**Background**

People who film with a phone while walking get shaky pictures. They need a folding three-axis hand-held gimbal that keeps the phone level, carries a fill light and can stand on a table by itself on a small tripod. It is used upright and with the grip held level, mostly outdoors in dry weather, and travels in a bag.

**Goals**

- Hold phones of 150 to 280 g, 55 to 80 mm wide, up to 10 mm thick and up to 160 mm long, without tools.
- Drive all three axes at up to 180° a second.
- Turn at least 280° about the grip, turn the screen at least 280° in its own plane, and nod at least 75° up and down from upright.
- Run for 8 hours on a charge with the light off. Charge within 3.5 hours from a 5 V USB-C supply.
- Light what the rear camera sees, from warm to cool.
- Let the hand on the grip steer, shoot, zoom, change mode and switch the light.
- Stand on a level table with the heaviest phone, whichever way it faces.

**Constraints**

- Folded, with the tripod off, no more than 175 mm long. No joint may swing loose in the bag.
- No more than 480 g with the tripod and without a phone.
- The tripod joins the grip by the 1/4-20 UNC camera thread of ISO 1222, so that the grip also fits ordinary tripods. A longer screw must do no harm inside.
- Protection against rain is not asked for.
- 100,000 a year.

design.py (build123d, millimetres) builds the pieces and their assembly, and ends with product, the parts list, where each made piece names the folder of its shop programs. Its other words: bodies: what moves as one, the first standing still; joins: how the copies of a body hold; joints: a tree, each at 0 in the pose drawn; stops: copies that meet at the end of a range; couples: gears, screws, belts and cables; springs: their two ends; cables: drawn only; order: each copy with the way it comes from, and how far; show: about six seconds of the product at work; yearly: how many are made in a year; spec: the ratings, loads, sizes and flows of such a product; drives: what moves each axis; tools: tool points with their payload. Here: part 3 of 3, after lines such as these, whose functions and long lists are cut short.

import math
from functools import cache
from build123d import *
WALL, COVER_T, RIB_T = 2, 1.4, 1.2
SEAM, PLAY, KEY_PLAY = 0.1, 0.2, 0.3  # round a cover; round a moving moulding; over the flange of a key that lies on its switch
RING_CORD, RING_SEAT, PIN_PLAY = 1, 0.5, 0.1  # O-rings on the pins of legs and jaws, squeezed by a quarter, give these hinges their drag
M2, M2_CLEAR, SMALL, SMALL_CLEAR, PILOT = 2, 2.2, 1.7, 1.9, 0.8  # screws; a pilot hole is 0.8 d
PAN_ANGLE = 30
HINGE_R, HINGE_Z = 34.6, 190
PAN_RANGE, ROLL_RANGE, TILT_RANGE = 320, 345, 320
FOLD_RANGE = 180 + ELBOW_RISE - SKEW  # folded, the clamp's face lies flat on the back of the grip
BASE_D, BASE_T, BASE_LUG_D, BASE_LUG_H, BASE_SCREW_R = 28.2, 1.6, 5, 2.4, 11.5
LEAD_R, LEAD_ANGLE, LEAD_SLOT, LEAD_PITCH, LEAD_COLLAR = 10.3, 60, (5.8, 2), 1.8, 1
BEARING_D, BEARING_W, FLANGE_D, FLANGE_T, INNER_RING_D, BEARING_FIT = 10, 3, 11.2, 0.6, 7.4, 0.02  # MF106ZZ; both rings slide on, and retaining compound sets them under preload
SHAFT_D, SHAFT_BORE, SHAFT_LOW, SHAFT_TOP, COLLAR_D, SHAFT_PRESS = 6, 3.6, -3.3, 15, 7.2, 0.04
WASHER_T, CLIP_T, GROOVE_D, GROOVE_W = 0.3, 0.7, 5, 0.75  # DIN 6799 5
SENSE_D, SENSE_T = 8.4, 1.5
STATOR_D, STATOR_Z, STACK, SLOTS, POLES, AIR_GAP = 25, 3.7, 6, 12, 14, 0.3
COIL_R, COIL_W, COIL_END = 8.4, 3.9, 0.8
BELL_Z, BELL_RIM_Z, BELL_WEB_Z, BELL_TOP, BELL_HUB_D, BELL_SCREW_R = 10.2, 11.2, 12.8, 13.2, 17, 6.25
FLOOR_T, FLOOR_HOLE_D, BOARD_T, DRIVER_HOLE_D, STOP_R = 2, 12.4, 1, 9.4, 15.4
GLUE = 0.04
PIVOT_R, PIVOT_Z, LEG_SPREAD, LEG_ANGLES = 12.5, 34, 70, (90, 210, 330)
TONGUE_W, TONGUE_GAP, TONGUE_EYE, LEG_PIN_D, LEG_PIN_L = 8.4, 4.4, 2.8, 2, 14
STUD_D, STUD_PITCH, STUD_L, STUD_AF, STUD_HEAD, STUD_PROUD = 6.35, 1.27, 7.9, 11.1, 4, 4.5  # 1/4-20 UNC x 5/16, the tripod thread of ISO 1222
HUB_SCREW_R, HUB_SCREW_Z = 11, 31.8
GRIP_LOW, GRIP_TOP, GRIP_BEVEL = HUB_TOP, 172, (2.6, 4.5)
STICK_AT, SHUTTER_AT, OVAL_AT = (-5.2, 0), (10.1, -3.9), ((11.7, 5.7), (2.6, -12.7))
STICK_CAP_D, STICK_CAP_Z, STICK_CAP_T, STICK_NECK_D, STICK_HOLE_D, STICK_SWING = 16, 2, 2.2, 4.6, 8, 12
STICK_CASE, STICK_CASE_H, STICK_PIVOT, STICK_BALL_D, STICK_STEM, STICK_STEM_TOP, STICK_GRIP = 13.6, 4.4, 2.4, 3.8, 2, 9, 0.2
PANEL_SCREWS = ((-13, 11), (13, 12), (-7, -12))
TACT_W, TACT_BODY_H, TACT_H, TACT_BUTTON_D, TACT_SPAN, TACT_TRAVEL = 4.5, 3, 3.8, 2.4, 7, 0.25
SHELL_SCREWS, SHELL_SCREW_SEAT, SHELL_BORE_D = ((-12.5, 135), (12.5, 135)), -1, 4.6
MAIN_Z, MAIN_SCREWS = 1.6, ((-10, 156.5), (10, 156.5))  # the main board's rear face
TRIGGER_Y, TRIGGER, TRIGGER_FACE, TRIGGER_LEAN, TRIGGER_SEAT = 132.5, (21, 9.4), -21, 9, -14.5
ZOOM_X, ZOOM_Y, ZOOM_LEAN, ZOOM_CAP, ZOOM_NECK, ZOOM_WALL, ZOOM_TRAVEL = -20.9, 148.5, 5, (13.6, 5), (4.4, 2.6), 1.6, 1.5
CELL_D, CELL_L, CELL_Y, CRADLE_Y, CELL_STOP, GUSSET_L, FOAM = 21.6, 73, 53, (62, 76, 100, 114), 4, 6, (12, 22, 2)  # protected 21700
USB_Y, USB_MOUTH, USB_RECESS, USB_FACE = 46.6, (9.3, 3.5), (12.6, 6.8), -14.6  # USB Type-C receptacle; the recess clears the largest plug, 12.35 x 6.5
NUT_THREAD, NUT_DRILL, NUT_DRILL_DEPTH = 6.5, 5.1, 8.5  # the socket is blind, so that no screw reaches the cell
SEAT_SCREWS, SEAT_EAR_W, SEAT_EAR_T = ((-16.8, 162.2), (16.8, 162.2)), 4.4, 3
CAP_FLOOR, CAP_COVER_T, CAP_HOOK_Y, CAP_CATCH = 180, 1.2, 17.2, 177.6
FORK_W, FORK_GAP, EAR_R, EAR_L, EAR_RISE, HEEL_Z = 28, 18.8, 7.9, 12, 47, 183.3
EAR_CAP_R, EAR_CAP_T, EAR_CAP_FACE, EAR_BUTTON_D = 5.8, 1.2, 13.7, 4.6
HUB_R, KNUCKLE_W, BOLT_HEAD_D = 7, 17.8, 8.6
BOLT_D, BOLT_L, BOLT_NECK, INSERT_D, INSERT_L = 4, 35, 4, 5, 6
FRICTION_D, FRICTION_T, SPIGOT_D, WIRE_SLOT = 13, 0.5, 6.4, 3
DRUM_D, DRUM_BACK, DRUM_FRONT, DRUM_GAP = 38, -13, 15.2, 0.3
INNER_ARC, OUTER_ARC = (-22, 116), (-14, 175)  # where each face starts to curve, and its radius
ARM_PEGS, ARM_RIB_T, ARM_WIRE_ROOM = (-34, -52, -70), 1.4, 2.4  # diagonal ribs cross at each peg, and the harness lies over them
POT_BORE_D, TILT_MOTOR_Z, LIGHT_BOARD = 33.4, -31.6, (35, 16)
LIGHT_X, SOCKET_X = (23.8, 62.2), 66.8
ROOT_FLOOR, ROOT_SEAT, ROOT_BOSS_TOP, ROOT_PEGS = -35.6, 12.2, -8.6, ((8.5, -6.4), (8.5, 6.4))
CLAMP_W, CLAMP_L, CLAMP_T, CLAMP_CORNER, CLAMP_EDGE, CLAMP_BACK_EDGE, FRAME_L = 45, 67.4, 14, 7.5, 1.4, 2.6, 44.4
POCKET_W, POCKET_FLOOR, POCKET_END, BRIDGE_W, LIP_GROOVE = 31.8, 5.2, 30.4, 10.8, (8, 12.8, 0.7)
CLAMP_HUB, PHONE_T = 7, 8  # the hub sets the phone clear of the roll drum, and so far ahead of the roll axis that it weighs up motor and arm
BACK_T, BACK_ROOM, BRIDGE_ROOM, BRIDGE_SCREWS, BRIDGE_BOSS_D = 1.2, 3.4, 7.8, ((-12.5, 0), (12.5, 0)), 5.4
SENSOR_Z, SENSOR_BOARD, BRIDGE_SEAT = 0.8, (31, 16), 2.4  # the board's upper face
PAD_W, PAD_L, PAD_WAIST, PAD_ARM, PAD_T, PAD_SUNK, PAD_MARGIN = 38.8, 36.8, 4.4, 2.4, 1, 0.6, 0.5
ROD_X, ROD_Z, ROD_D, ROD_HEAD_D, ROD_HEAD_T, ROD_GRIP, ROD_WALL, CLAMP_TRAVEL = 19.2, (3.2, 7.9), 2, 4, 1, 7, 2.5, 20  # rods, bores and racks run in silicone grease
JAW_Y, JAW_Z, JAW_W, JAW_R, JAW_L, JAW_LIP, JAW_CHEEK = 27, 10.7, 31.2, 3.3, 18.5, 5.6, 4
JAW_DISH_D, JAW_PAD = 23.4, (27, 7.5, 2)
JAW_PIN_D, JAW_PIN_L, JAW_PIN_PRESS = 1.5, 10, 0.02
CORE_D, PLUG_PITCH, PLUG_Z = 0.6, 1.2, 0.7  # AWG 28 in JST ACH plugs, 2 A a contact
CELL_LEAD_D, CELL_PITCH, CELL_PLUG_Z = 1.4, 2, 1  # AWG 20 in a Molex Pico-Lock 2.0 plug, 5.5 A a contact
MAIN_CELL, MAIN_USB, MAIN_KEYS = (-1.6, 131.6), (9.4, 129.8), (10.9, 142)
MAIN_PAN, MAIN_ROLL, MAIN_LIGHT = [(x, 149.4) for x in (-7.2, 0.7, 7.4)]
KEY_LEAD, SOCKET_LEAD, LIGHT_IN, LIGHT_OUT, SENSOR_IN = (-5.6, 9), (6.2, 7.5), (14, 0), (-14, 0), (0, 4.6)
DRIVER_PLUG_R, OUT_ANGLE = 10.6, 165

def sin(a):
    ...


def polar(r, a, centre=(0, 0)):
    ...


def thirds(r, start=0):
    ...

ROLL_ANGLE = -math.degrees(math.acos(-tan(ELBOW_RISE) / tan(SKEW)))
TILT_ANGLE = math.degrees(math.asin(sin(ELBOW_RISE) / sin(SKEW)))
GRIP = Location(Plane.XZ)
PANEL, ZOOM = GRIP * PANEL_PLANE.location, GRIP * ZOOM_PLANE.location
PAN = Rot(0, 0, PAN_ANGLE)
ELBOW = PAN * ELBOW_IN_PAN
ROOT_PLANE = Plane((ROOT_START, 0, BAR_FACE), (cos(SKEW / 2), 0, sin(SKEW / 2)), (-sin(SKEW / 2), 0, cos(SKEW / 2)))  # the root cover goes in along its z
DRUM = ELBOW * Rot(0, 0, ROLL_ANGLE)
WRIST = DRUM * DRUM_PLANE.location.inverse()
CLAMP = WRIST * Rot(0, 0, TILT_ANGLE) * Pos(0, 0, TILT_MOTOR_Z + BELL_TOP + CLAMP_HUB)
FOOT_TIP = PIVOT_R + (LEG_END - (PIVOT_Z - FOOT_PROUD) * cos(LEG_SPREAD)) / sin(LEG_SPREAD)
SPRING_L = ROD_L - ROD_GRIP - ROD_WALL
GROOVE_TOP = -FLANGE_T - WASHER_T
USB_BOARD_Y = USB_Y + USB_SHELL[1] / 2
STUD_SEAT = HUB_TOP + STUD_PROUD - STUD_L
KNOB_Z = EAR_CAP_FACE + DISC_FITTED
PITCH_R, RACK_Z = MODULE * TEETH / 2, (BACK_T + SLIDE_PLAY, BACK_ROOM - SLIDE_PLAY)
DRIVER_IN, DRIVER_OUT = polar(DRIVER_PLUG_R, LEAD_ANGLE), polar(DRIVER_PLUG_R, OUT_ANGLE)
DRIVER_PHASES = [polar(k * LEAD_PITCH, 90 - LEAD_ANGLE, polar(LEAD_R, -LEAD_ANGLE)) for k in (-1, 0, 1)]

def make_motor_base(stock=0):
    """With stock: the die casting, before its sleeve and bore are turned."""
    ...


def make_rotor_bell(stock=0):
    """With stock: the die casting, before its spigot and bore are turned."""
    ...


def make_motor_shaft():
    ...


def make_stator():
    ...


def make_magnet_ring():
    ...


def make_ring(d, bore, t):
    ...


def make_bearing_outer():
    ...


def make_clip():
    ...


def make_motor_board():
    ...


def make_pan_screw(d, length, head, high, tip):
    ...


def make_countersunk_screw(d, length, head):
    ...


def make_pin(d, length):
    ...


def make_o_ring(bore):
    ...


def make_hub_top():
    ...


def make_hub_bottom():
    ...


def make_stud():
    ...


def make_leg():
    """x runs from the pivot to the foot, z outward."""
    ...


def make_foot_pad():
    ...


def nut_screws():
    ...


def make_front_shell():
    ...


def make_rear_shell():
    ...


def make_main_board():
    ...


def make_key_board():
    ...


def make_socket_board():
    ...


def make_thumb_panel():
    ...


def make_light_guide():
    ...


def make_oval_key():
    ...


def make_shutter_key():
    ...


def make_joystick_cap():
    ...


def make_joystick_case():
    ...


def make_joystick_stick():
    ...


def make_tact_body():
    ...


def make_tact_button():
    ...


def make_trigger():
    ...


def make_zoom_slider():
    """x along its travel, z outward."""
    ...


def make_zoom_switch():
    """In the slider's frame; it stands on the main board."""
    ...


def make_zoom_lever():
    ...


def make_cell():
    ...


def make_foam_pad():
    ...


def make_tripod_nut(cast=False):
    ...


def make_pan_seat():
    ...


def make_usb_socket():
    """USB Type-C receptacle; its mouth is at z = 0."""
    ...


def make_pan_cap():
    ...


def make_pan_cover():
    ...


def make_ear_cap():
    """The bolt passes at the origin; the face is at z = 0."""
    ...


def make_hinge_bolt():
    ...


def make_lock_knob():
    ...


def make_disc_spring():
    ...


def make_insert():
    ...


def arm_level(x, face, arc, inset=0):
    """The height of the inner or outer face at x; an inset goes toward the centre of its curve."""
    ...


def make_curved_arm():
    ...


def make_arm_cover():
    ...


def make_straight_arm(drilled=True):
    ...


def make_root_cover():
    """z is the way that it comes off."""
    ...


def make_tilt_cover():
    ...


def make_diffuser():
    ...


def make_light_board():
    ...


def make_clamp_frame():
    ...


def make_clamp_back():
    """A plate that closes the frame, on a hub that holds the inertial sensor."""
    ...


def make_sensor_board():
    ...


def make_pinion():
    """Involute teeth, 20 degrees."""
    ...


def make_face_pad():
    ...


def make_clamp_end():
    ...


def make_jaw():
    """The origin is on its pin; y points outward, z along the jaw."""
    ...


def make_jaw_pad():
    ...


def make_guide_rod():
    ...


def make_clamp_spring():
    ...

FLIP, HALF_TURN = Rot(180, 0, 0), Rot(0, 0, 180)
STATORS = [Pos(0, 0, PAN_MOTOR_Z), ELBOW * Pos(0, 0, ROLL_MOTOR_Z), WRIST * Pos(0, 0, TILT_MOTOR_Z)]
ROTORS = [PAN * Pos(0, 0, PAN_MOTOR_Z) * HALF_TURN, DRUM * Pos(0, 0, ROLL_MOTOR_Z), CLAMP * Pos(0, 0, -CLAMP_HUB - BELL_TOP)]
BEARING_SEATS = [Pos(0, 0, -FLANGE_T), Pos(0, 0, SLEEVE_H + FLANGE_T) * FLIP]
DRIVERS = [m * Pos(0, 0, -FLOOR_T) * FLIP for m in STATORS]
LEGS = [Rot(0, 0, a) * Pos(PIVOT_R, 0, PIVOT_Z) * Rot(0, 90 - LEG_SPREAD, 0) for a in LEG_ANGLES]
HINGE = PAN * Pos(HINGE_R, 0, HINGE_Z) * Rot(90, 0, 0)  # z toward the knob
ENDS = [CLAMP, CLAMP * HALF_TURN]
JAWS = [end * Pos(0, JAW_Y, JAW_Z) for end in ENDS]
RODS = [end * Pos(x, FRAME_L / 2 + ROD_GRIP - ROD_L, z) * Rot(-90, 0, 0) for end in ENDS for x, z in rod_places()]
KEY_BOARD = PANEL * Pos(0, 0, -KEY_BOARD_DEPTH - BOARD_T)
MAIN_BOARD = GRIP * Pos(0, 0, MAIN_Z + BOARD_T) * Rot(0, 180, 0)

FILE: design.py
SOCKET_BOARD = Pos(0, 0, USB_BOARD_Y + BOARD_T) * Rot(0, 180, 0)
LIGHT = WRIST * Pos(LIGHT_X[0] + 0.4 + LIGHT_BOARD[0] / 2, 0, TILT_MOTOR_Z - FLOOR_T) * FLIP
SENSOR = CLAMP * Pos(0, 0, SENSOR_Z) * FLIP
STICK = KEY_BOARD * Pos(*STICK_AT, BOARD_T)
SWITCH_AT = [(*OVAL_AT[0], 0), (*OVAL_AT[1], 0), (*SHUTTER_AT, 90)]
SWITCHES = [KEY_BOARD * Pos(x, y, BOARD_T) * Rot(0, 0, a) for x, y, a in SWITCH_AT] + [MAIN_BOARD * Pos(0, TRIGGER_Y, BOARD_T)]
CELL = Pos(0, 0, CELL_Y)

if __name__ == "__main__":
    base, bell, shaft, stator, magnets, driver = make_motor_base(), make_rotor_bell(), make_motor_shaft(), make_stator(), make_magnet_ring(), make_motor_board()
    outer, inner, washer = make_bearing_outer(), make_ring(INNER_RING_D, SHAFT_D, BEARING_W), make_ring(INNER_RING_D + 0.4, SHAFT_D + 0.1, WASHER_T)
    clip, sense, friction = make_clip(), make_ring(SENSE_D, SHAFT_D + GLUE, SENSE_T), make_ring(FRICTION_D, SPIGOT_D + SEAM, FRICTION_T)
    motor_screw, root_screw, nut_screw = make_pan_screw(M2, 5, 4, 1.6, 0.24), make_pan_screw(M2, 6, 4, 1.6, 0.24), make_countersunk_screw(M2, 5, 4.48)
    long_screw, short_screw, small_screw = make_pan_screw(M2, 10, 3.8, 1.66, 1.6), make_pan_screw(M2, 7, 3.8, 1.66, 1.6), make_pan_screw(SMALL, 5.5, 3.2, 1.4, 1.36)
    bridge_screw, leg, foot, leg_pin = make_pan_screw(SMALL, 6.5, 3.2, 1.4, 1.36), make_leg(), make_foot_pad(), make_pin(LEG_PIN_D, LEG_PIN_L)
    oval, tact, button, foam, ear_cap = make_oval_key(), make_tact_body(), make_tact_button(), make_foam_pad(), make_ear_cap()
    end, jaw, jaw_pad, jaw_pin, rod, spring = make_clamp_end(), make_jaw(), make_jaw_pad(), make_pin(JAW_PIN_D, JAW_PIN_L), make_guide_rod(), make_clamp_spring()
    leg_ring, jaw_ring = make_o_ring(LEG_PIN_D), make_o_ring(JAW_PIN_D)
    assembly = Compound(children=[
        Location() * make_hub_top(),  # Hub top-1
        Location() * make_hub_bottom(),  # Hub bottom-1
        Pos(0, 0, STUD_SEAT) * FLIP * make_stud(),  # Tripod stud-1
        *[Pos(*at, HUB_SCREW_Z) * FLIP * short_screw for at in thirds(HUB_SCREW_R, LEG_ANGLES[0] + 60)],  # Hub screw
        *[place * leg for place in LEGS],  # Leg
        *[place * Pos(0, LEG_PIN_L / 2, 0) * Rot(90, 0, 0) * leg_pin for place in LEGS],  # Leg pin
        *[place * Pos(0, s * (TONGUE_W + PLAY - RING_SEAT) / 2, 0) * Rot(90, 0, 0) * leg_ring for place in LEGS for s in (1, -1)],  # Leg ring
        *[Rot(0, 0, a) * Pos(FOOT_TIP, 0, 0) * foot for a in LEG_ANGLES],  # Foot pad
        GRIP * make_front_shell(),  # Front shell-1
        GRIP * make_rear_shell(),  # Rear shell-1
        *[GRIP * Pos(*at, SHELL_SCREW_SEAT) * FLIP * long_screw for at in SHELL_SCREWS],  # Shell screw
        Pos(0, 0, GRIP_LOW) * make_tripod_nut(),  # Tripod nut-1
        *[Pos(*at, GRIP_LOW + 0.27) * FLIP * nut_screw for at in nut_screws()],  # Nut screw
        CELL * make_cell(),  # Cell-1
        *[GRIP * Pos(0, sum(pair) / 2, CELL_D / 2) * foam for pair in (CRADLE_Y[:2], CRADLE_Y[2:])],  # Foam pad
        SOCKET_BOARD * make_socket_board(),  # Socket board-1
        GRIP * Pos(0, USB_Y, USB_FACE + 0.3) * make_usb_socket(),  # USB socket-1
        MAIN_BOARD * make_main_board(),  # Main board-1
        *[GRIP * Pos(*at, MAIN_Z + BOARD_T) * short_screw for at in MAIN_SCREWS],  # Board screw
        GRIP * Pos(0, TRIGGER_Y, 0) * make_trigger(),  # Trigger-1
        ZOOM * make_zoom_slider(),  # Zoom slider-1
        ZOOM * make_zoom_switch(),  # Zoom switch-1
        ZOOM * make_zoom_lever(),  # Zoom lever-1
        PANEL * make_thumb_panel(),  # Thumb panel-1
        PANEL * make_light_guide(),  # Light guide-1
        *[PANEL * Pos(*at) * oval for at in OVAL_AT],  # Oval key
        PANEL * Pos(*SHUTTER_AT) * make_shutter_key(),  # Shutter key-1
        PANEL * Pos(*STICK_AT) * make_joystick_cap(),  # Joystick cap-1
        KEY_BOARD * make_key_board(),  # Key board-1
        *[KEY_BOARD * Pos(*at) * FLIP * small_screw for at in PANEL_SCREWS],  # Panel screw
        STICK * make_joystick_case(),  # Joystick case-1
        STICK * make_joystick_stick(),  # Joystick stick-1
        *[place * tact for place in SWITCHES],  # Switch body
        *[place * button for place in SWITCHES],  # Switch button
        Location() * make_pan_seat(),  # Pan seat-1
        *[GRIP * Pos(*at, SEAT_EAR_T) * short_screw for at in SEAT_SCREWS],  # Seat screw
        *[m * base for m in STATORS],  # Motor base
        *[m * stator for m in STATORS],  # Stator
        *[m * seat * outer for m in STATORS for seat in BEARING_SEATS],  # Bearing outer ring
        *[m * seat * inner for m in STATORS for seat in BEARING_SEATS],  # Bearing inner ring
        *[place * driver for place in DRIVERS],  # Motor board
        *[place * Pos(*at, BOARD_T) * motor_screw for place in DRIVERS for at in thirds(BASE_SCREW_R)],  # Base screw
        *[m * bell for m in ROTORS],  # Rotor bell
        *[m * magnets for m in ROTORS],  # Rotor magnets
        *[m * shaft for m in ROTORS],  # Motor shaft
        *[m * Pos(0, 0, GROOVE_TOP) * washer for m in ROTORS],  # Wave washer
        *[m * Pos(0, 0, GROOVE_TOP - CLIP_T) * clip for m in ROTORS],  # Shaft clip
        *[m * Pos(0, 0, SHAFT_LOW + SEAM) * sense for m in ROTORS],  # Encoder magnet
        *[m * Pos(*at, BELL_TOP + FLOOR_T) * motor_screw for m in ROTORS[::2] for at in thirds(BELL_SCREW_R)],  # Bell screw
        *[DRUM * Pos(*at, ROOT_SEAT) * root_screw for at in thirds(BELL_SCREW_R)],  # Root screw
        PAN * make_pan_cap(),  # Pan cap-1
        PAN * make_pan_cover(),  # Pan cover-1
        *[HINGE * Rot(0, 0, EAR_RISE) * side * Pos(0, 0, EAR_CAP_FACE) * ear_cap for side in (Location(), FLIP)],  # Ear cap
        *[HINGE * side * Pos(0, 0, KNUCKLE_W / 2) * friction for side in (Location(), FLIP)],  # Friction washer
        HINGE * FLIP * Pos(0, 0, EAR_CAP_FACE) * make_hinge_bolt(),  # Hinge bolt-1
        HINGE * Pos(0, 0, EAR_CAP_FACE) * make_disc_spring(),  # Knob washer-1
        HINGE * Pos(0, 0, KNOB_Z) * make_lock_knob(),  # Lock knob-1
        HINGE * Pos(0, 0, KNOB_Z) * FLIP * make_insert(),  # Knob insert-1
        ELBOW * make_curved_arm(),  # Curved arm-1
        ELBOW * make_arm_cover(),  # Arm cover-1
        WRIST * make_straight_arm(),  # Straight arm-1
        WRIST * ROOT_PLANE.location * make_root_cover(),  # Root cover-1
        WRIST * make_tilt_cover(),  # Tilt cover-1
        WRIST * make_diffuser(),  # Diffuser-1
        LIGHT * make_light_board(),  # Light board-1
        CLAMP * make_clamp_back(),  # Clamp back-1
        SENSOR * make_sensor_board(),  # Sensor board-1
        CLAMP * make_clamp_frame(),  # Clamp frame-1
        CLAMP * make_pinion(),  # Pinion-1
        *[CLAMP * Pos(*at, BRIDGE_SEAT) * bridge_screw for at in BRIDGE_SCREWS],  # Bridge screw
        CLAMP * Pos(0, 0, CLAMP_T - PAD_SUNK) * make_face_pad(),  # Face pad-1
        *[place * end for place in ENDS],  # Clamp end
        *[place * rod for place in RODS],  # Guide rod
        *[place * spring for place in RODS],  # Clamp spring
        *[place * jaw for place in JAWS],  # Jaw
        *[place * side * Pos(PLAY - CLAMP_W / 2, 0, 0) * Rot(0, 90, 0) * jaw_pin for place in JAWS for side in (Location(), HALF_TURN)],  # Jaw pin
        *[place * Pos(s * ((JAW_W + POCKET_W) / 2 - RING_SEAT) / 2, 0, 0) * Rot(0, 90, 0) * jaw_ring for place in JAWS for s in (-1, 1)],  # Jaw ring
        *[place * Pos(0, 0, JAW_R + 2.6 + JAW_PAD[1] / 2) * Rot(90, 0, 0) * jaw_pad for place in JAWS],  # Jaw pad
    ])


WORLD = Location()


def spot(frame, x=0, y=0, z=0):
    return [round(v, 3) for v in (frame * Pos(x, y, z)).position]


def way(frame, x=0, y=0, z=1):
    return [round(v, 5) for v in ((frame * Pos(x, y, z)).position - frame.position).normalized()]


def copies(name, *numbers):
    return [f"{name}-{n}" for n in numbers]


def one(*names):
    return [f"{name}-1" for name in names]


def put(names, frame=WORLD, towards=(0, 0, 1), travel=30):
    return {"put": [names] if isinstance(names, str) else names, "from": way(frame, *towards), "travel": travel}


def group(name, first, *steps):
    return {"group": name, "steps": [{"put": [first]}, *steps]}


def made(name, material, finish, **more):
    return {name: {"folder": name.lower().replace(" ", "_"), "material": material, "finish": finish, **more}}


BELL_SCREWS = [copies("Bell screw", 1, 2, 3), copies("Root screw", 1, 2, 3), copies("Bell screw", 4, 5, 6)]


def stator_side(k):
    return [f"Motor base-{k}", f"Stator-{k}", f"Motor board-{k}", *copies("Bearing outer ring", 2 * k - 1, 2 * k), *copies("Base screw", 3 * k - 2, 3 * k - 1, 3 * k)]


def rotor_side(k):
    return [*(f"{name}-{k}" for name in ("Rotor bell", "Rotor magnets", "Motor shaft", "Wave washer", "Shaft clip", "Encoder magnet")),
            *copies("Bearing inner ring", 2 * k - 1, 2 * k), *BELL_SCREWS[k - 1]]


def motor_joins(k):
    return [[f"Stator-{k}", f"Motor base-{k}", "glue"], [f"Rotor magnets-{k}", f"Rotor bell-{k}", "glue"], [f"Motor shaft-{k}", f"Rotor bell-{k}", "press"], [f"Encoder magnet-{k}", f"Motor shaft-{k}", "glue"],
            *([f"Bearing outer ring-{n}", f"Motor base-{k}", "glue"] for n in (2 * k - 1, 2 * k)), *([f"Bearing inner ring-{n}", f"Motor shaft-{k}", "glue"] for n in (2 * k - 1, 2 * k))]


UP, DOWN = (0, 0, 1), (0, 0, -1)


def motor_steps(k):
    """Builds a motor aside, and screws it with its board into the housing that is there."""
    m = ROTORS[k - 1]
    rotor = group(f"rotor {k}", f"Rotor bell-{k}", put(f"Motor shaft-{k}", m, DOWN), put(f"Rotor magnets-{k}", m, DOWN))
    motor = group(f"motor {k}", f"Motor base-{k}", put([f"Bearing outer ring-{2 * k - 1}", f"Bearing inner ring-{2 * k - 1}"], m, DOWN), put([f"Bearing outer ring-{2 * k}", f"Bearing inner ring-{2 * k}"], m),
                  put(f"Stator-{k}", m), rotor, put(f"@rotor {k}", m), put(f"Wave washer-{k}", m, DOWN), put(f"Shaft clip-{k}", m, (-1, 0, 0)), put(f"Encoder magnet-{k}", m, DOWN))
    return [motor, put(f"@motor {k}", m, UP, 40), put(f"Motor board-{k}", m, DOWN), put(copies("Base screw", 3 * k - 2, 3 * k - 1, 3 * k), m, DOWN)]


def end_steps(k):
    end = ENDS[k - 1]
    return [put(copies("Clamp spring", 2 * k - 1, 2 * k), end, (0, -1, 0), 60), put(copies("Guide rod", 2 * k - 1, 2 * k), end, (0, -1, 0), 70)]


def jaw_steps(k):
    end = ENDS[k - 1]
    jaw = group(f"jaw {k}", f"Jaw-{k}", put(f"Jaw ring-{2 * k - 1}", end, (-1, 0, 0)), put(f"Jaw ring-{2 * k}", end, (1, 0, 0)), put(f"Jaw pad-{k}", end, (0, -1, 0)))
    return [group(f"end {k}", f"Clamp end-{k}", jaw, put(f"@jaw {k}", end), put(f"Jaw pin-{2 * k - 1}", end, (-1, 0, 0)), put(f"Jaw pin-{2 * k}", end, (1, 0, 0))),
            put(f"@end {k}", end, (0, 1, 0), 55)]


def leg_steps(k):
    leg = LEGS[k - 1]
    return [group(f"leg {k}", f"Leg-{k}", put(f"Leg pin-{k}", leg, (0, 1, 0)), put(f"Leg ring-{2 * k - 1}", leg, (0, 1, 0)), put(f"Leg ring-{2 * k}", leg, (0, -1, 0)), put(f"Foot pad-{k}", WORLD, DOWN)),
            put(f"@leg {k}", WORLD, DOWN)]


def hinge(name, on, moves, frame, axis, limits, **more):
    return {"name": name, "type": "hinge", "on": on, "moves": moves, "at": spot(frame), "axis": way(frame, *axis), "range": limits, **more}


def slide(name, on, frame, axis, limits, **more):
    return {**hinge(name, on, name, frame, axis, limits, **more), "type": "slide"}


def cable(d, colour, *points):
    """Each point: its body, its frame, where it is and where the cable heads."""
    return {"d": d, "finish": f"{colour} rubber", "through": [[body, spot(frame, *at), way(frame, *heading)] for body, frame, at, heading in points]}


def contacts(body, frame, at, z, angle, heading, count=4, pitch=PLUG_PITCH):
    """The row of a plug's contacts, or of holes, from the first on: a point for each core."""
    return [[(body, frame, (*polar((k - (count - 1) / 2) * pitch, angle, at), z), heading)] for k in range(count)]


def bundle(count, *points):
    """Loose cores that lie side by side along a way: the points of each."""
    side, cores = Vector(way(points[0][1], 1, 1, 1)), [[] for _ in range(count)]
    for body, frame, at, heading in points:
        ahead = Vector(way(frame, *heading))
        side = (side - ahead * side.dot(ahead)).normalized()
        for k, core in enumerate(cores):
            u, v = polar(0.52 * CORE_D / sin(180 / count), k * 360 / count)
            core.append((body, WORLD, tuple(Vector(spot(frame, *at)) + side * u + ahead.cross(side) * v), tuple(ahead)))
    return cores


def harness(colours, *stretches):
    return [cable(CORE_D, colour, *(point for stretch in core for point in stretch)) for colour, *core in zip(colours, *stretches)]


MOTOR_BODIES = [("grip", "pan"), ("arm", "roll"), ("roll", "tilt")]
BUS_COLOURS = ("red", "black", "yellow", "white")
LEFT, RIGHT, AHEAD, BACK = (-1, 0, 0), (1, 0, 0), (0, 1, 0), (0, -1, 0)


def main_plug(at, count=4):
    return contacts("grip", MAIN_BOARD, at, -PLUG_Z, 180, BACK, count)


def driver_plug(k, at, angle, out):
    return contacts(MOTOR_BODIES[k][0], DRIVERS[k], at, BOARD_T + PLUG_Z, angle - 90, (*polar(-1 if out else 1, angle), 0))


def into_driver(k):
    return driver_plug(k, DRIVER_IN, LEAD_ANGLE, False)


def out_of_driver(k):
    return driver_plug(k, DRIVER_OUT, OUT_ANGLE, True)


def through_shaft(k):
    """From over a motor board's parts, up the hollow shaft."""
    fixed, turning = MOTOR_BODIES[k]
    return [(fixed, DRIVERS[k], (*polar(2.8, OUT_ANGLE), BOARD_T + 1.4), (*polar(-1, OUT_ANGLE), 0)), (fixed, STATORS[k], (0, 0, SHAFT_LOW + 1.7), UP), (turning, STATORS[k], (0, 0, SHAFT_TOP - 2), UP)]


PAN_WAY = bundle(6, ("grip", GRIP, (-2.4, 143.6, 6.6), UP), ("grip", GRIP, (-2, 147.5, 10), AHEAD), ("grip", GRIP, (0, 156, 9), (0, 1, -0.4)), ("grip", GRIP, (0, 160.8, 3), DOWN),
                   ("grip", STATORS[0], (0, 0, SHAFT_LOW + 0.4), UP), ("pan", PAN, (-0.7, 0, CAP_FLOOR + 0.3), UP), ("pan", PAN, (2, 0, CAP_FLOOR + 3), RIGHT),
                   ("pan", PAN, (14, 2.4, CAP_FLOOR + 3), (1, 0.5, 0)), ("pan", PAN, (21.4, 6.4, CAP_FLOOR + 2.8), (1, 0, -0.1)), ("pan", PAN, (24.4, 2.6, CAP_FLOOR + 1.4), (0, -1, -0.3)),
                   ("pan", PAN, (22.6, -4.4, CAP_FLOOR - 1), (0, -1, -0.2)), ("pan", PAN, (26, -7.8, CAP_FLOOR - 1.6), RIGHT), ("pan", PAN, (30, -2.8, CAP_FLOOR - 0.4), (0.4, 1, 0.4)),  # slack for the fold
                   ("arm", PAN, (HINGE_R + 1.2, 0, HINGE_Z - 5), (1, 0, 0.7)),
                   *(("arm", ELBOW, (x, y, arm_level(x, DRUM_BACK, OUTER_ARC, COVER_T + ARM_WIRE_ROOM / 2)), (1, 0, (x - OUTER_ARC[0]) / OUTER_ARC[1])) for x, y in ((-79, 0), *((x, 4) for x in (*ARM_PEGS[::-1], -20)))),
                   ("arm", DRIVERS[1], (-12, -4.4, BOARD_T + 2), RIGHT))

GREY, BLACK = "#aeb8ba plastic", "black plastic"
MOTOR = "frameless gimbal motor 2506, 12 slots 14 poles, 3.7 V, 1.5 ohm, 0.033 N m/A"
BEARING = "flanged ball bearing MF106ZZ 6 x 10 x 3"
TACT = "tactile switch 4.5 x 4.5 x 3.8, surface mount, 1.6 N"
JOYSTICK = "two-axis thumb joystick 13.6 x 13.6, 10 k, sprung to centre"
ZOOM_UNIT = "slide switch, three positions, sprung to centre, side lever"
KEYS = [("mode key", "Oval key-1"), ("light key", "Oval key-2"), ("shutter key", "Shutter key-1"), ("trigger", "Trigger-1")]
ROLL_MIDDLE, PINION_RATE = -180 - ROLL_ANGLE, math.radians(PITCH_R)  # mm of each end a degree
FOLDED = {"knob": 360, "jaw 1": 90, "jaw 2": 90, "pan": -90 - PAN_ANGLE, "roll": ROLL_MIDDLE, "tilt": -TILT_ANGLE}

product = {
    "name": "Folding three-axis phone gimbal with tripod",
    "yearly": 100000,
    "pieces": {
        **made("Hub top", "PA6-GF30", GREY), **made("Hub bottom", "PA6-GF30", GREY), **made("Leg", "PA6-GF30", GREY), **made("Foot pad", "rubber EPDM", "dark grey rubber"),
        **made("Front shell", "PC-ABS", GREY), **made("Rear shell", "PC-ABS", GREY), **made("Foam pad", "foam", "black foam"),
        **made("Tripod nut", "zinc", "zinc", threads=[{"male": False, "d": STUD_D, "pitch": STUD_PITCH, "from": [0, 0, 0.1], "to": [0, 0, NUT_THREAD]}]),
        **made("Thumb panel", "ABS", GREY), **made("Light guide", "PC", "clear"), **made("Oval key", "ABS", GREY), **made("Shutter key", "ABS", GREY), **made("Joystick cap", "TPU", GREY),
        **made("Trigger", "ABS", GREY), **made("Zoom slider", "ABS", GREY), **made("Pan seat", "PA6-GF30", BLACK),
        **made("Motor base", "aluminium A380", "aluminium"), **made("Rotor bell", "aluminium A380", "aluminium"), **made("Motor shaft", "stainless steel 303", "stainless steel"),
        **made("Pan cap", "PA6-GF30", GREY), **made("Pan cover", "PC-ABS", GREY), **made("Ear cap", "PA6-GF30", GREY), **made("Lock knob", "ABS", GREY),
        **made("Curved arm", "PA6-GF30", GREY), **made("Arm cover", "PC-ABS", GREY), **made("Straight arm", "PA6-GF30", GREY), **made("Root cover", "PC-ABS", GREY),
        **made("Tilt cover", "PC-ABS", GREY), **made("Diffuser", "PC", "white plastic"),
        **made("Clamp back", "PC-ABS", GREY), **made("Clamp frame", "PC-ABS", GREY), **made("Clamp end", "PC-ABS", GREY), **made("Jaw", "PC", GREY),
        **made("Face pad", "rubber EPDM", "#a6b0b3 rubber"), **made("Jaw pad", "rubber EPDM", "#a6b0b3 rubber"),
        **made("Pinion", "acetal (POM)", "white plastic"), **made("Guide rod", "bolt steel 23MnB4", "nickel"), **made("Clamp spring", "spring steel", "steel"),
        **made("Main board", "FR4", "green plastic"), **made("Key board", "FR4", "green plastic"), **made("Socket board", "FR4", "green plastic"),
        **made("Motor board", "FR4", "green plastic"), **made("Light board", "FR4", "white plastic"), **made("Sensor board", "FR4", "green plastic"),
        "Stator": {"bought": MOTOR, "material": "electrical steel M270-35A", "finish": "copper", "grams": 14.5},
        "Rotor magnets": {"bought": MOTOR, "material": "steel", "finish": "blackened steel", "grams": 9.3},
        "Bearing outer ring": {"bought": BEARING, "material": "bearing steel 100Cr6", "finish": "steel", "grams": 0.5},
        "Bearing inner ring": {"bought": BEARING, "material": "bearing steel 100Cr6", "finish": "steel", "grams": 0.3},
        "Wave washer": {"bought": "bearing preload wave washer 6.1 x 7.8, 0.3 fitted, 0.6 free", "material": "spring steel", "finish": "blackened steel", "grams": 0.03},
        "Shaft clip": {"bought": "DIN6799 5"},
        "Encoder magnet": {"bought": "ring magnet NdFeB 8.4 x 6 x 1.5, diametral", "material": "neodymium", "finish": "nickel", "grams": 0.3},
        "Base screw": {"bought": "ISO7045 M2x5"}, "Bell screw": {"bought": "ISO7045 M2x5"}, "Root screw": {"bought": "ISO7045 M2x6"}, "Nut screw": {"bought": "ISO10642 M2x5"},
        "Shell screw": {"bought": "TAPPING 2x10", "finish": "blackened steel"}, "Hub screw": {"bought": "TAPPING 2x7"}, "Board screw": {"bought": "TAPPING 2x7"}, "Seat screw": {"bought": "TAPPING 2x7"},
        "Panel screw": {"bought": "TAPPING 1.7x5.5"}, "Bridge screw": {"bought": "TAPPING 1.7x6.5"},
        "Leg pin": {"bought": "ISO2338 2x14"}, "Leg ring": {"bought": "ORING 2x1"}, "Jaw ring": {"bought": "ORING 1.5x1"},
        "Jaw pin": {"bought": "knurled pin for plastics 1.5 x 10, knurled over half its length", "material": "stainless steel 303", "finish": "stainless steel", "grams": 0.14},
        "Knob insert": {"bought": "INSERT M4x6"}, "Knob washer": {"bought": "disc spring 10 x 4.2 x 0.5, 0.75 free", "material": "spring steel", "finish": "blackened steel", "grams": 0.25},
        "Tripod stud": {"bought": "hexagon bolt 1/4-20 UNC x 5/16", "material": "steel", "finish": "zinc steel", "grams": 5,
                        "threads": [{"male": True, "d": STUD_D, "pitch": STUD_PITCH, "from": [0, 0, 0], "to": [0, 0, -STUD_L]}]},
        "Hinge bolt": {"bought": "square-neck round-head bolt M4 x 35", "material": "stainless steel 304", "finish": "chrome", "grams": 4,
                       "threads": [{"male": True, "d": BOLT_D, "pitch": 0.7, "from": [0, 0, 12 - BOLT_L], "to": [0, 0, -BOLT_L]}]},
        "Friction washer": {"bought": "friction washer 6.5 x 13 x 0.5, phenolic fabric", "material": "phenolic laminate", "finish": "#5a4a3a plastic", "grams": 0.07},
        "Cell": {"bought": "lithium-ion cell 21700, 3.7 V 4000 mAh, with 8 A protection board, thermistor and Pico-Lock 2.0 plug lead", "material": "steel", "finish": "#1f6fd0 plastic", "grams": 72},
        "USB socket": {"bought": "USB Type-C receptacle, 6 pins, 5 V 3 A", "material": "stainless steel 304", "finish": "blackened steel", "grams": 0.6},
        "Switch body": {"bought": TACT, "material": "PA6", "finish": BLACK, "grams": 0.14}, "Switch button": {"bought": TACT, "material": "acetal (POM)", "finish": BLACK, "grams": 0.02},
        "Joystick case": {"bought": JOYSTICK, "material": "PA6", "finish": BLACK, "grams": 1.6}, "Joystick stick": {"bought": JOYSTICK, "material": "acetal (POM)", "finish": BLACK, "grams": 0.1},
        "Zoom switch": {"bought": ZOOM_UNIT, "material": "PA6", "finish": BLACK, "grams": 0.3}, "Zoom lever": {"bought": ZOOM_UNIT, "material": "acetal (POM)", "finish": BLACK, "grams": 0.03},
    },
    "bodies": {
        "grip": one("Rear shell", "Front shell"),
        "pan": [*one("Pan cap", "Pan cover", "Hinge bolt", "Knob washer"), *copies("Ear cap", 1, 2), *rotor_side(1)],
        "knob": one("Lock knob", "Knob insert"),
        "arm": [*one("Curved arm", "Arm cover"), *copies("Friction washer", 1, 2), *stator_side(2)],
        "roll": [*one("Straight arm", "Root cover", "Tilt cover", "Diffuser", "Light board"), *rotor_side(2), *stator_side(3)],
        "tilt": [*one("Clamp back", "Clamp frame", "Sensor board", "Face pad"), *copies("Bridge screw", 1, 2), *copies("Clamp spring", 1, 2, 3, 4), *rotor_side(3)],
        **{f"end {k}": [f"Clamp end-{k}", *copies("Jaw pin", 2 * k - 1, 2 * k), *copies("Guide rod", 2 * k - 1, 2 * k)] for k in (1, 2)},
        **{f"jaw {k}": [f"Jaw-{k}", f"Jaw pad-{k}", *copies("Jaw ring", 2 * k - 1, 2 * k)] for k in (1, 2)},
        "pinion": one("Pinion"),
        **{f"leg {k}": [f"Leg-{k}", f"Foot pad-{k}", *copies("Leg ring", 2 * k - 1, 2 * k)] for k in (1, 2, 3)},
        **{name: [key, f"Switch button-{k}"] for k, (name, key) in enumerate(KEYS, 1)},
        "stick": one("Joystick stick", "Joystick cap"),
        "zoom": one("Zoom slider", "Zoom lever"),
    },

    "joins": [
        *(join for k in (1, 2, 3) for join in motor_joins(k)),
        *([f"Foot pad-{k}", f"Leg-{k}", "glue"] for k in (1, 2, 3)),
        *([f"Foam pad-{k}", "Cell-1", "glue"] for k in (1, 2)),
        *([f"Switch body-{k}", "Key board-1", "solder"] for k in (1, 2, 3)),
        ["Switch body-4", "Main board-1", "solder"], ["Zoom switch-1", "Main board-1", "solder"], ["Joystick case-1", "Key board-1", "solder"], ["USB socket-1", "Socket board-1", "solder"],
        ["Light guide-1", "Thumb panel-1", "glue"], ["Joystick cap-1", "Joystick stick-1", "press"], ["Hinge bolt-1", "Pan cap-1", "press"], *([f"Ear cap-{k}", "Pan cap-1", "glue"] for k in (1, 2)),
        ["Knob insert-1", "Lock knob-1", "press"],  # knurled and melted in
        ["Pan cover-1", "Pan cap-1", "snap"], ["Tilt cover-1", "Straight arm-1", "snap"],
        ["Arm cover-1", "Curved arm-1", "snap"], ["Arm cover-1", "Curved arm-1", "press"],  # hooks at the drum, and pegs
        ["Root cover-1", "Straight arm-1", "press"], ["Root cover-1", "Straight arm-1", "glue"],  # its pegs hold it while the glue on its ledge sets
        ["Diffuser-1", "Straight arm-1", "glue"], ["Light board-1", "Straight arm-1", "glue"], ["Face pad-1", "Clamp frame-1", "glue"],  # board and pad lie on adhesive tape
        *([f"Guide rod-{n}", f"Clamp end-{(n + 1) // 2}", "press"] for n in (1, 2, 3, 4)),
        *([f"Jaw pin-{n}", f"Clamp end-{(n + 1) // 2}", "press"] for n in (1, 2, 3, 4)), *([f"Jaw pad-{k}", f"Jaw-{k}", "glue"] for k in (1, 2)),
    ],
    "joints": [
        hinge("pan", "grip", "pan", STATORS[0], UP, [-PAN_RANGE / 2, PAN_RANGE / 2]),
        {**hinge("knob", "pan", "knob", HINGE * Pos(0, 0, KNOB_Z), UP, [0, 10 * 360], comes_out=True), "type": "screw", "pitch": 0.7},
        # Folded, the drum's notch lies over the fin on the grip and the face pad is pressed on the grip's back: the knob then holds all four joints
        hinge("fold", "pan", "arm", HINGE, UP, [0, FOLD_RANGE], after=FOLDED, holds_by=["Friction washer-1", "Pan cap-1"]),
        hinge("roll", "arm", "roll", STATORS[1], UP, [ROLL_MIDDLE - ROLL_RANGE / 2, ROLL_MIDDLE + ROLL_RANGE / 2]),
        hinge("tilt", "roll", "tilt", STATORS[2], UP, [-TILT_RANGE / 2, TILT_RANGE / 2]),
        hinge("pinion", "tilt", "pinion", CLAMP * Pos(0, 0, sum(RACK_Z) / 2), UP, [0, CLAMP_TRAVEL / PINION_RATE]),
        *(slide(f"end {k}", "tilt", ENDS[k - 1] * Pos(0, FRAME_L / 2, CLAMP_T / 2), (0, 1, 0), [0, CLAMP_TRAVEL]) for k in (1, 2)),
        *(hinge(f"jaw {k}", f"end {k}", f"jaw {k}", JAWS[k - 1], (1, 0, 0), [0, 90], holds_by=[f"Jaw ring-{2 * k}", f"Clamp end-{k}"]) for k in (1, 2)),
        *(hinge(f"leg {k}", "grip", f"leg {k}", LEGS[k - 1], (0, 1, 0), [0, LEG_SPREAD], holds_by=[f"Leg ring-{2 * k}", "Hub top-1"], lifted=True) for k in (1, 2, 3)),
        *(slide(name, "grip", place * Pos(0, 0, TACT_H), DOWN, [0, TACT_TRAVEL]) for (name, key), place in zip(KEYS, SWITCHES)),
        # The stick rides in a gimbal, and springs inside these two bought units bring stick and lever back to the middle
        {**hinge("stick", "grip", "stick", STICK * Pos(0, 0, STICK_PIVOT), UP, [-STICK_SWING, STICK_SWING], holds_by=one("Joystick stick", "Joystick case")), "type": "ball"},
        slide("zoom", "grip", ZOOM, (1, 0, 0), [-ZOOM_TRAVEL, ZOOM_TRAVEL], holds_by=one("Zoom lever", "Zoom switch")),
    ],
    "couples": [{"follows": f"end {k}", "drive": "pinion", "ratio": PINION_RATE, "between": [f"Clamp end-{k}", "Pinion-1"]} for k in (1, 2)],
    "stops": [
        {"joint": "fold", "at": 0, "between": one("Curved arm", "Pan cap")}, {"joint": "fold", "at": FOLD_RANGE, "between": one("Curved arm", "Pan cap")},
        *({"joint": f"end {k}", "at": 0, "between": [f"Clamp end-{k}", "Clamp frame-1"]} for k in (1, 2)),
        *({"joint": f"end {k}", "at": CLAMP_TRAVEL, "between": [f"Guide rod-{2 * k}", "Clamp frame-1"]} for k in (1, 2)),
        *({"joint": f"jaw {k}", "at": 0, "between": [f"Jaw-{k}", f"Clamp end-{k}"]} for k in (1, 2)),
        *({"joint": f"leg {k}", "at": 0, "between": [f"Leg-{k}", "Hub top-1"]} for k in (1, 2, 3)),
    ],
    "springs": [{"copy": f"Clamp spring-{n}", "from": [f"end {(n + 1) // 2}", spot(place)], "to": ["tilt", spot(place, z=SPRING_L)]} for n, place in enumerate(RODS, 1)],
    "drives": [{"joint": name, "by": [f"Stator-{k}", f"Rotor magnets-{k}"], "rated": 0.03, "peak": 0.055, "speed": 180, "brake": False} for k, name in enumerate(("pan", "roll", "tilt"), 1)],
    "tools": [{"on": "Clamp frame-1", "at": spot(CLAMP, z=CLAMP_T - PAD_SUNK + PAD_T + PHONE_T / 2), "payload_kg": 0.28}],  # the middle of a centred phone
    # Rails: VBUS, 5 V 1.4 A from the USB-C socket to the step-down charger, 1.5 A into the cell; VBAT, 3.0 to 4.2 V from the cell through a 5.5 A plug;
    # 3.3 V 0.1 A from a regulator on the main board and another on the sensor board.
    # The motor rail is VBAT behind a switch and a shunt, 4.8 A with all three motors at their peak and the light on. It leaves in three branches, each with a 2 A fuse and its own pair of cores:
    # to the pan board 1.5 A, to the roll board 1.5 A, and through the light board (0.25 A) to the tilt board (1.5 A) and the inertial sensor. The two-wire bus reaches every board.
    # Each motor has three leads to the STSPIN233 bridge on its own board (0.9 A rated of 1.3 A, 1.7 A peak of 2 A), and two Hall sensors there read its encoder magnet.
    # Joystick, keys and lamps reach the controller by the five-core key lead. There is no brake, fan or stop button:
    # on a long press of the mode key, or when the shunt shows a stall, the controller cuts the motor rail, and so all drives.
    # Every lead that passes a joint has a keyed plug at both ends.
    "cables": [
        *(cable(CORE_D, colour, (MOTOR_BODIES[k][0], DRIVERS[k], (*at, 0), DOWN), (MOTOR_BODIES[k][0], DRIVERS[k], (*at, COIL_END - FLOOR_T - STATOR_Z), DOWN))
          for k in range(3) for at, colour in zip(DRIVER_PHASES, ("red", "yellow", "blue"))),
        *(cable(CELL_LEAD_D, colour, ("grip", CELL, (*polar(9.2, -26 - 9.5 * k), CELL_L), UP),
                *(("grip", MAIN_BOARD, (MAIN_CELL[0] + (k - 1.5) * CELL_PITCH, MAIN_CELL[1] + y, -CELL_PLUG_Z - z), heading) for y, z, heading in ((5, 9, AHEAD), (9.5, 4.5, UP), (5, 0, BACK), (0, 0, BACK))))
          for k, colour in enumerate(("red", "black", "white", "white"))),
        *harness(BUS_COLOURS[:2], contacts("grip", SOCKET_BOARD, SOCKET_LEAD, 0, 90, DOWN, 2, LEAD_PITCH),
                 bundle(2, ("grip", WORLD, (-8.4, 7.9, CELL_Y), (-0.8, -0.1, 1)), *(("grip", WORLD, (-12.2, 0, z), UP) for z in (CRADLE_Y[0] - 1, CRADLE_Y[3] + 3)), ("grip", WORLD, (-11, -3.3, CELL_Y + CELL_L - 1.5), (0.2, 0, 1))),
                 contacts("grip", MAIN_BOARD, MAIN_USB, -PLUG_Z, 180, AHEAD, 2)),
        *harness((*BUS_COLOURS, "green"), contacts("grip", KEY_BOARD, KEY_LEAD, 0, 0, DOWN, 5, LEAD_PITCH),
                 bundle(5, ("grip", GRIP, (-5.6, 153, 14.5), BACK), ("grip", GRIP, (-5, 142, 15), BACK), ("grip", GRIP, (-3.6, 137.6, 10), DOWN), ("grip", GRIP, (-5, 140.4, 4.6), (-1, 0.6, -0.7))),
                 contacts("grip", MAIN_BOARD, MAIN_KEYS, -PLUG_Z, 90, RIGHT, 5)),
        *harness(BUS_COLOURS, main_plug(MAIN_PAN), bundle(4, ("grip", GRIP, (7.2, 143.6, 6.6), UP), ("grip", GRIP, (6.6, 147.5, 10), AHEAD), ("grip", GRIP, (2.8, 159.6, 4.8), AHEAD)), into_driver(0)),
        *harness(BUS_COLOURS, main_plug(MAIN_ROLL), PAN_WAY[:4],
                 bundle(4, ("arm", DRIVERS[1], (-1, -5, BOARD_T + 2), RIGHT), ("arm", DRIVERS[1], (3, 1, BOARD_T + 1.8), AHEAD)), into_driver(1)),
        *harness(BUS_COLOURS, [plug + core for plug, core in zip(main_plug(MAIN_LIGHT, 2), PAN_WAY[4:])] + out_of_driver(1)[2:],
                 bundle(4, *through_shaft(1), ("roll", DRUM, (-3.4, 0, ROOT_SEAT + 0.9), LEFT), ("roll", WRIST, (68.4, 0, ROOT_FLOOR + 1.2), (-1, 0, -0.15)),
                        ("roll", WRIST, (LIGHT_X[1] - 0.6, 0, ROOT_FLOOR + 0.9), (-1, 0, -0.1)), ("roll", LIGHT, (LIGHT_BOARD[0] / 2, 0, BOARD_T + 0.8), LEFT)), contacts("roll", LIGHT, LIGHT_IN, BOARD_T + PLUG_Z, 90, LEFT)),
        *harness(BUS_COLOURS, contacts("roll", LIGHT, LIGHT_OUT, BOARD_T + PLUG_Z, 270, LEFT),
                 bundle(4, ("roll", DRIVERS[2], (16, 3.4, BOARD_T + 1), LEFT), ("roll", DRIVERS[2], (9, 3.4, BOARD_T + 1.4), (-1, -0.3, 0)), ("roll", DRIVERS[2], (2.6, 4, BOARD_T + 1.4), AHEAD)), into_driver(2)),
        *harness(BUS_COLOURS, out_of_driver(2), bundle(4, *through_shaft(2), ("tilt", SENSOR, (0, -1, BOARD_T + 3.6), DOWN)), contacts("tilt", SENSOR, SENSOR_IN, BOARD_T + PLUG_Z, 0, AHEAD)),
    ],
    "order": [
        {"put": ["Rear shell-1"]},
        put("Trigger-1", GRIP), put("Zoom slider-1", GRIP),
        group("main board", "Main board-1", put(["Switch body-4", "Switch button-4"], MAIN_BOARD), put(one("Zoom switch", "Zoom lever"), MAIN_BOARD)),
        put("@main board", GRIP), put(copies("Board screw", 1, 2), GRIP),
        group("socket board", "Socket board-1", put("USB socket-1", SOCKET_BOARD)), put("@socket board", GRIP), put("Tripod nut-1", GRIP), put("Nut screw-1", WORLD, DOWN),
        group("cell", "Cell-1", put(copies("Foam pad", 1, 2), GRIP)), put("@cell", GRIP),
        # Each lead is drawn through its shaft as that motor goes in, with bare crimped contacts that then click into their plug. All covers stay off until every lead is plugged in.
        group("head", "Pan seat-1", *motor_steps(1), put("Pan cap-1"), put(BELL_SCREWS[0]), put("Ear cap-1", HINGE), put("Ear cap-2", HINGE, DOWN),
              group("arms", "Curved arm-1", *motor_steps(2),
                    group("straight arm", "Straight arm-1", *motor_steps(3), put("Light board-1", LIGHT)),
                    put("@straight arm", ELBOW), put(BELL_SCREWS[1], ELBOW),
                    put("Clamp back-1", CLAMP), put(BELL_SCREWS[2], CLAMP), put("Sensor board-1", CLAMP),
                    group("clamp", "Clamp frame-1", *end_steps(1), *end_steps(2), *jaw_steps(1), *jaw_steps(2), put("Pinion-1", CLAMP, DOWN)),
                    put("@clamp", CLAMP), put(copies("Bridge screw", 1, 2), CLAMP), put("Face pad-1", CLAMP), put("Friction washer-1", HINGE), put("Friction washer-2", HINGE, DOWN)),
              put("@arms", PAN, (0.3, 0, 1)), put("Hinge bolt-1", HINGE, DOWN, 45), put("Knob washer-1", HINGE),
              group("knob", "Lock knob-1", put("Knob insert-1", HINGE, DOWN)), put("@knob", HINGE)),
        put("@head", GRIP, UP, 50), put(copies("Seat screw", 1, 2), GRIP),
        group("front", "Front shell-1",
              group("panel", "Thumb panel-1", put("Light guide-1", PANEL, DOWN), put([key for name, key in KEYS[:3]], PANEL, DOWN)), put("@panel", PANEL),
              group("key board", "Key board-1", *(put([f"Switch body-{k}", f"Switch button-{k}"], PANEL) for k in (1, 2, 3)), put(one("Joystick case", "Joystick stick"), PANEL)),
              put("@key board", GRIP, DOWN, 40), put(copies("Panel screw", 1, 2, 3), PANEL, DOWN, 10), put("Joystick cap-1", PANEL)),
        put("@front", GRIP, UP, 50), put(copies("Shell screw", 1, 2), GRIP, DOWN), put("Nut screw-2", WORLD, DOWN),
        put("Pan cover-1", travel=20), put("Arm cover-1", ELBOW, DOWN), put("Root cover-1", WRIST * ROOT_PLANE.location, UP, 20), put("Diffuser-1", LIGHT), put("Tilt cover-1", LIGHT),
        group("tripod", "Hub top-1", put("Tripod stud-1", WORLD, DOWN),
              *leg_steps(1), *leg_steps(2), *leg_steps(3),
              put("Hub bottom-1", WORLD, DOWN, 50), put(copies("Hub screw", 1, 2, 3), WORLD, DOWN)),
        put("@tripod", WORLD, DOWN),
    ],
    "show": [
        {"move": {"pinion": 120}, "seconds": 0.8},
        {"move": {"pan": -90, "roll": 25, "tilt": 20}, "seconds": 1.3},
        {"move": {"pan": 90, "roll": -30, "tilt": -20}, "seconds": 1.8},
        {"move": {"pan": 0, "roll": 0, "tilt": 90}, "seconds": 1.3},
        {"move": {"tilt": 0, "pinion": 0}, "seconds": 1},
    ],
    "spec": {
        "grams": 382 + 50,
        "volts": 3.7, "watts": 1.7, "run_hours": 8,
        "mates": [["Tripod nut-1", "1/4-20"]],
    },
}
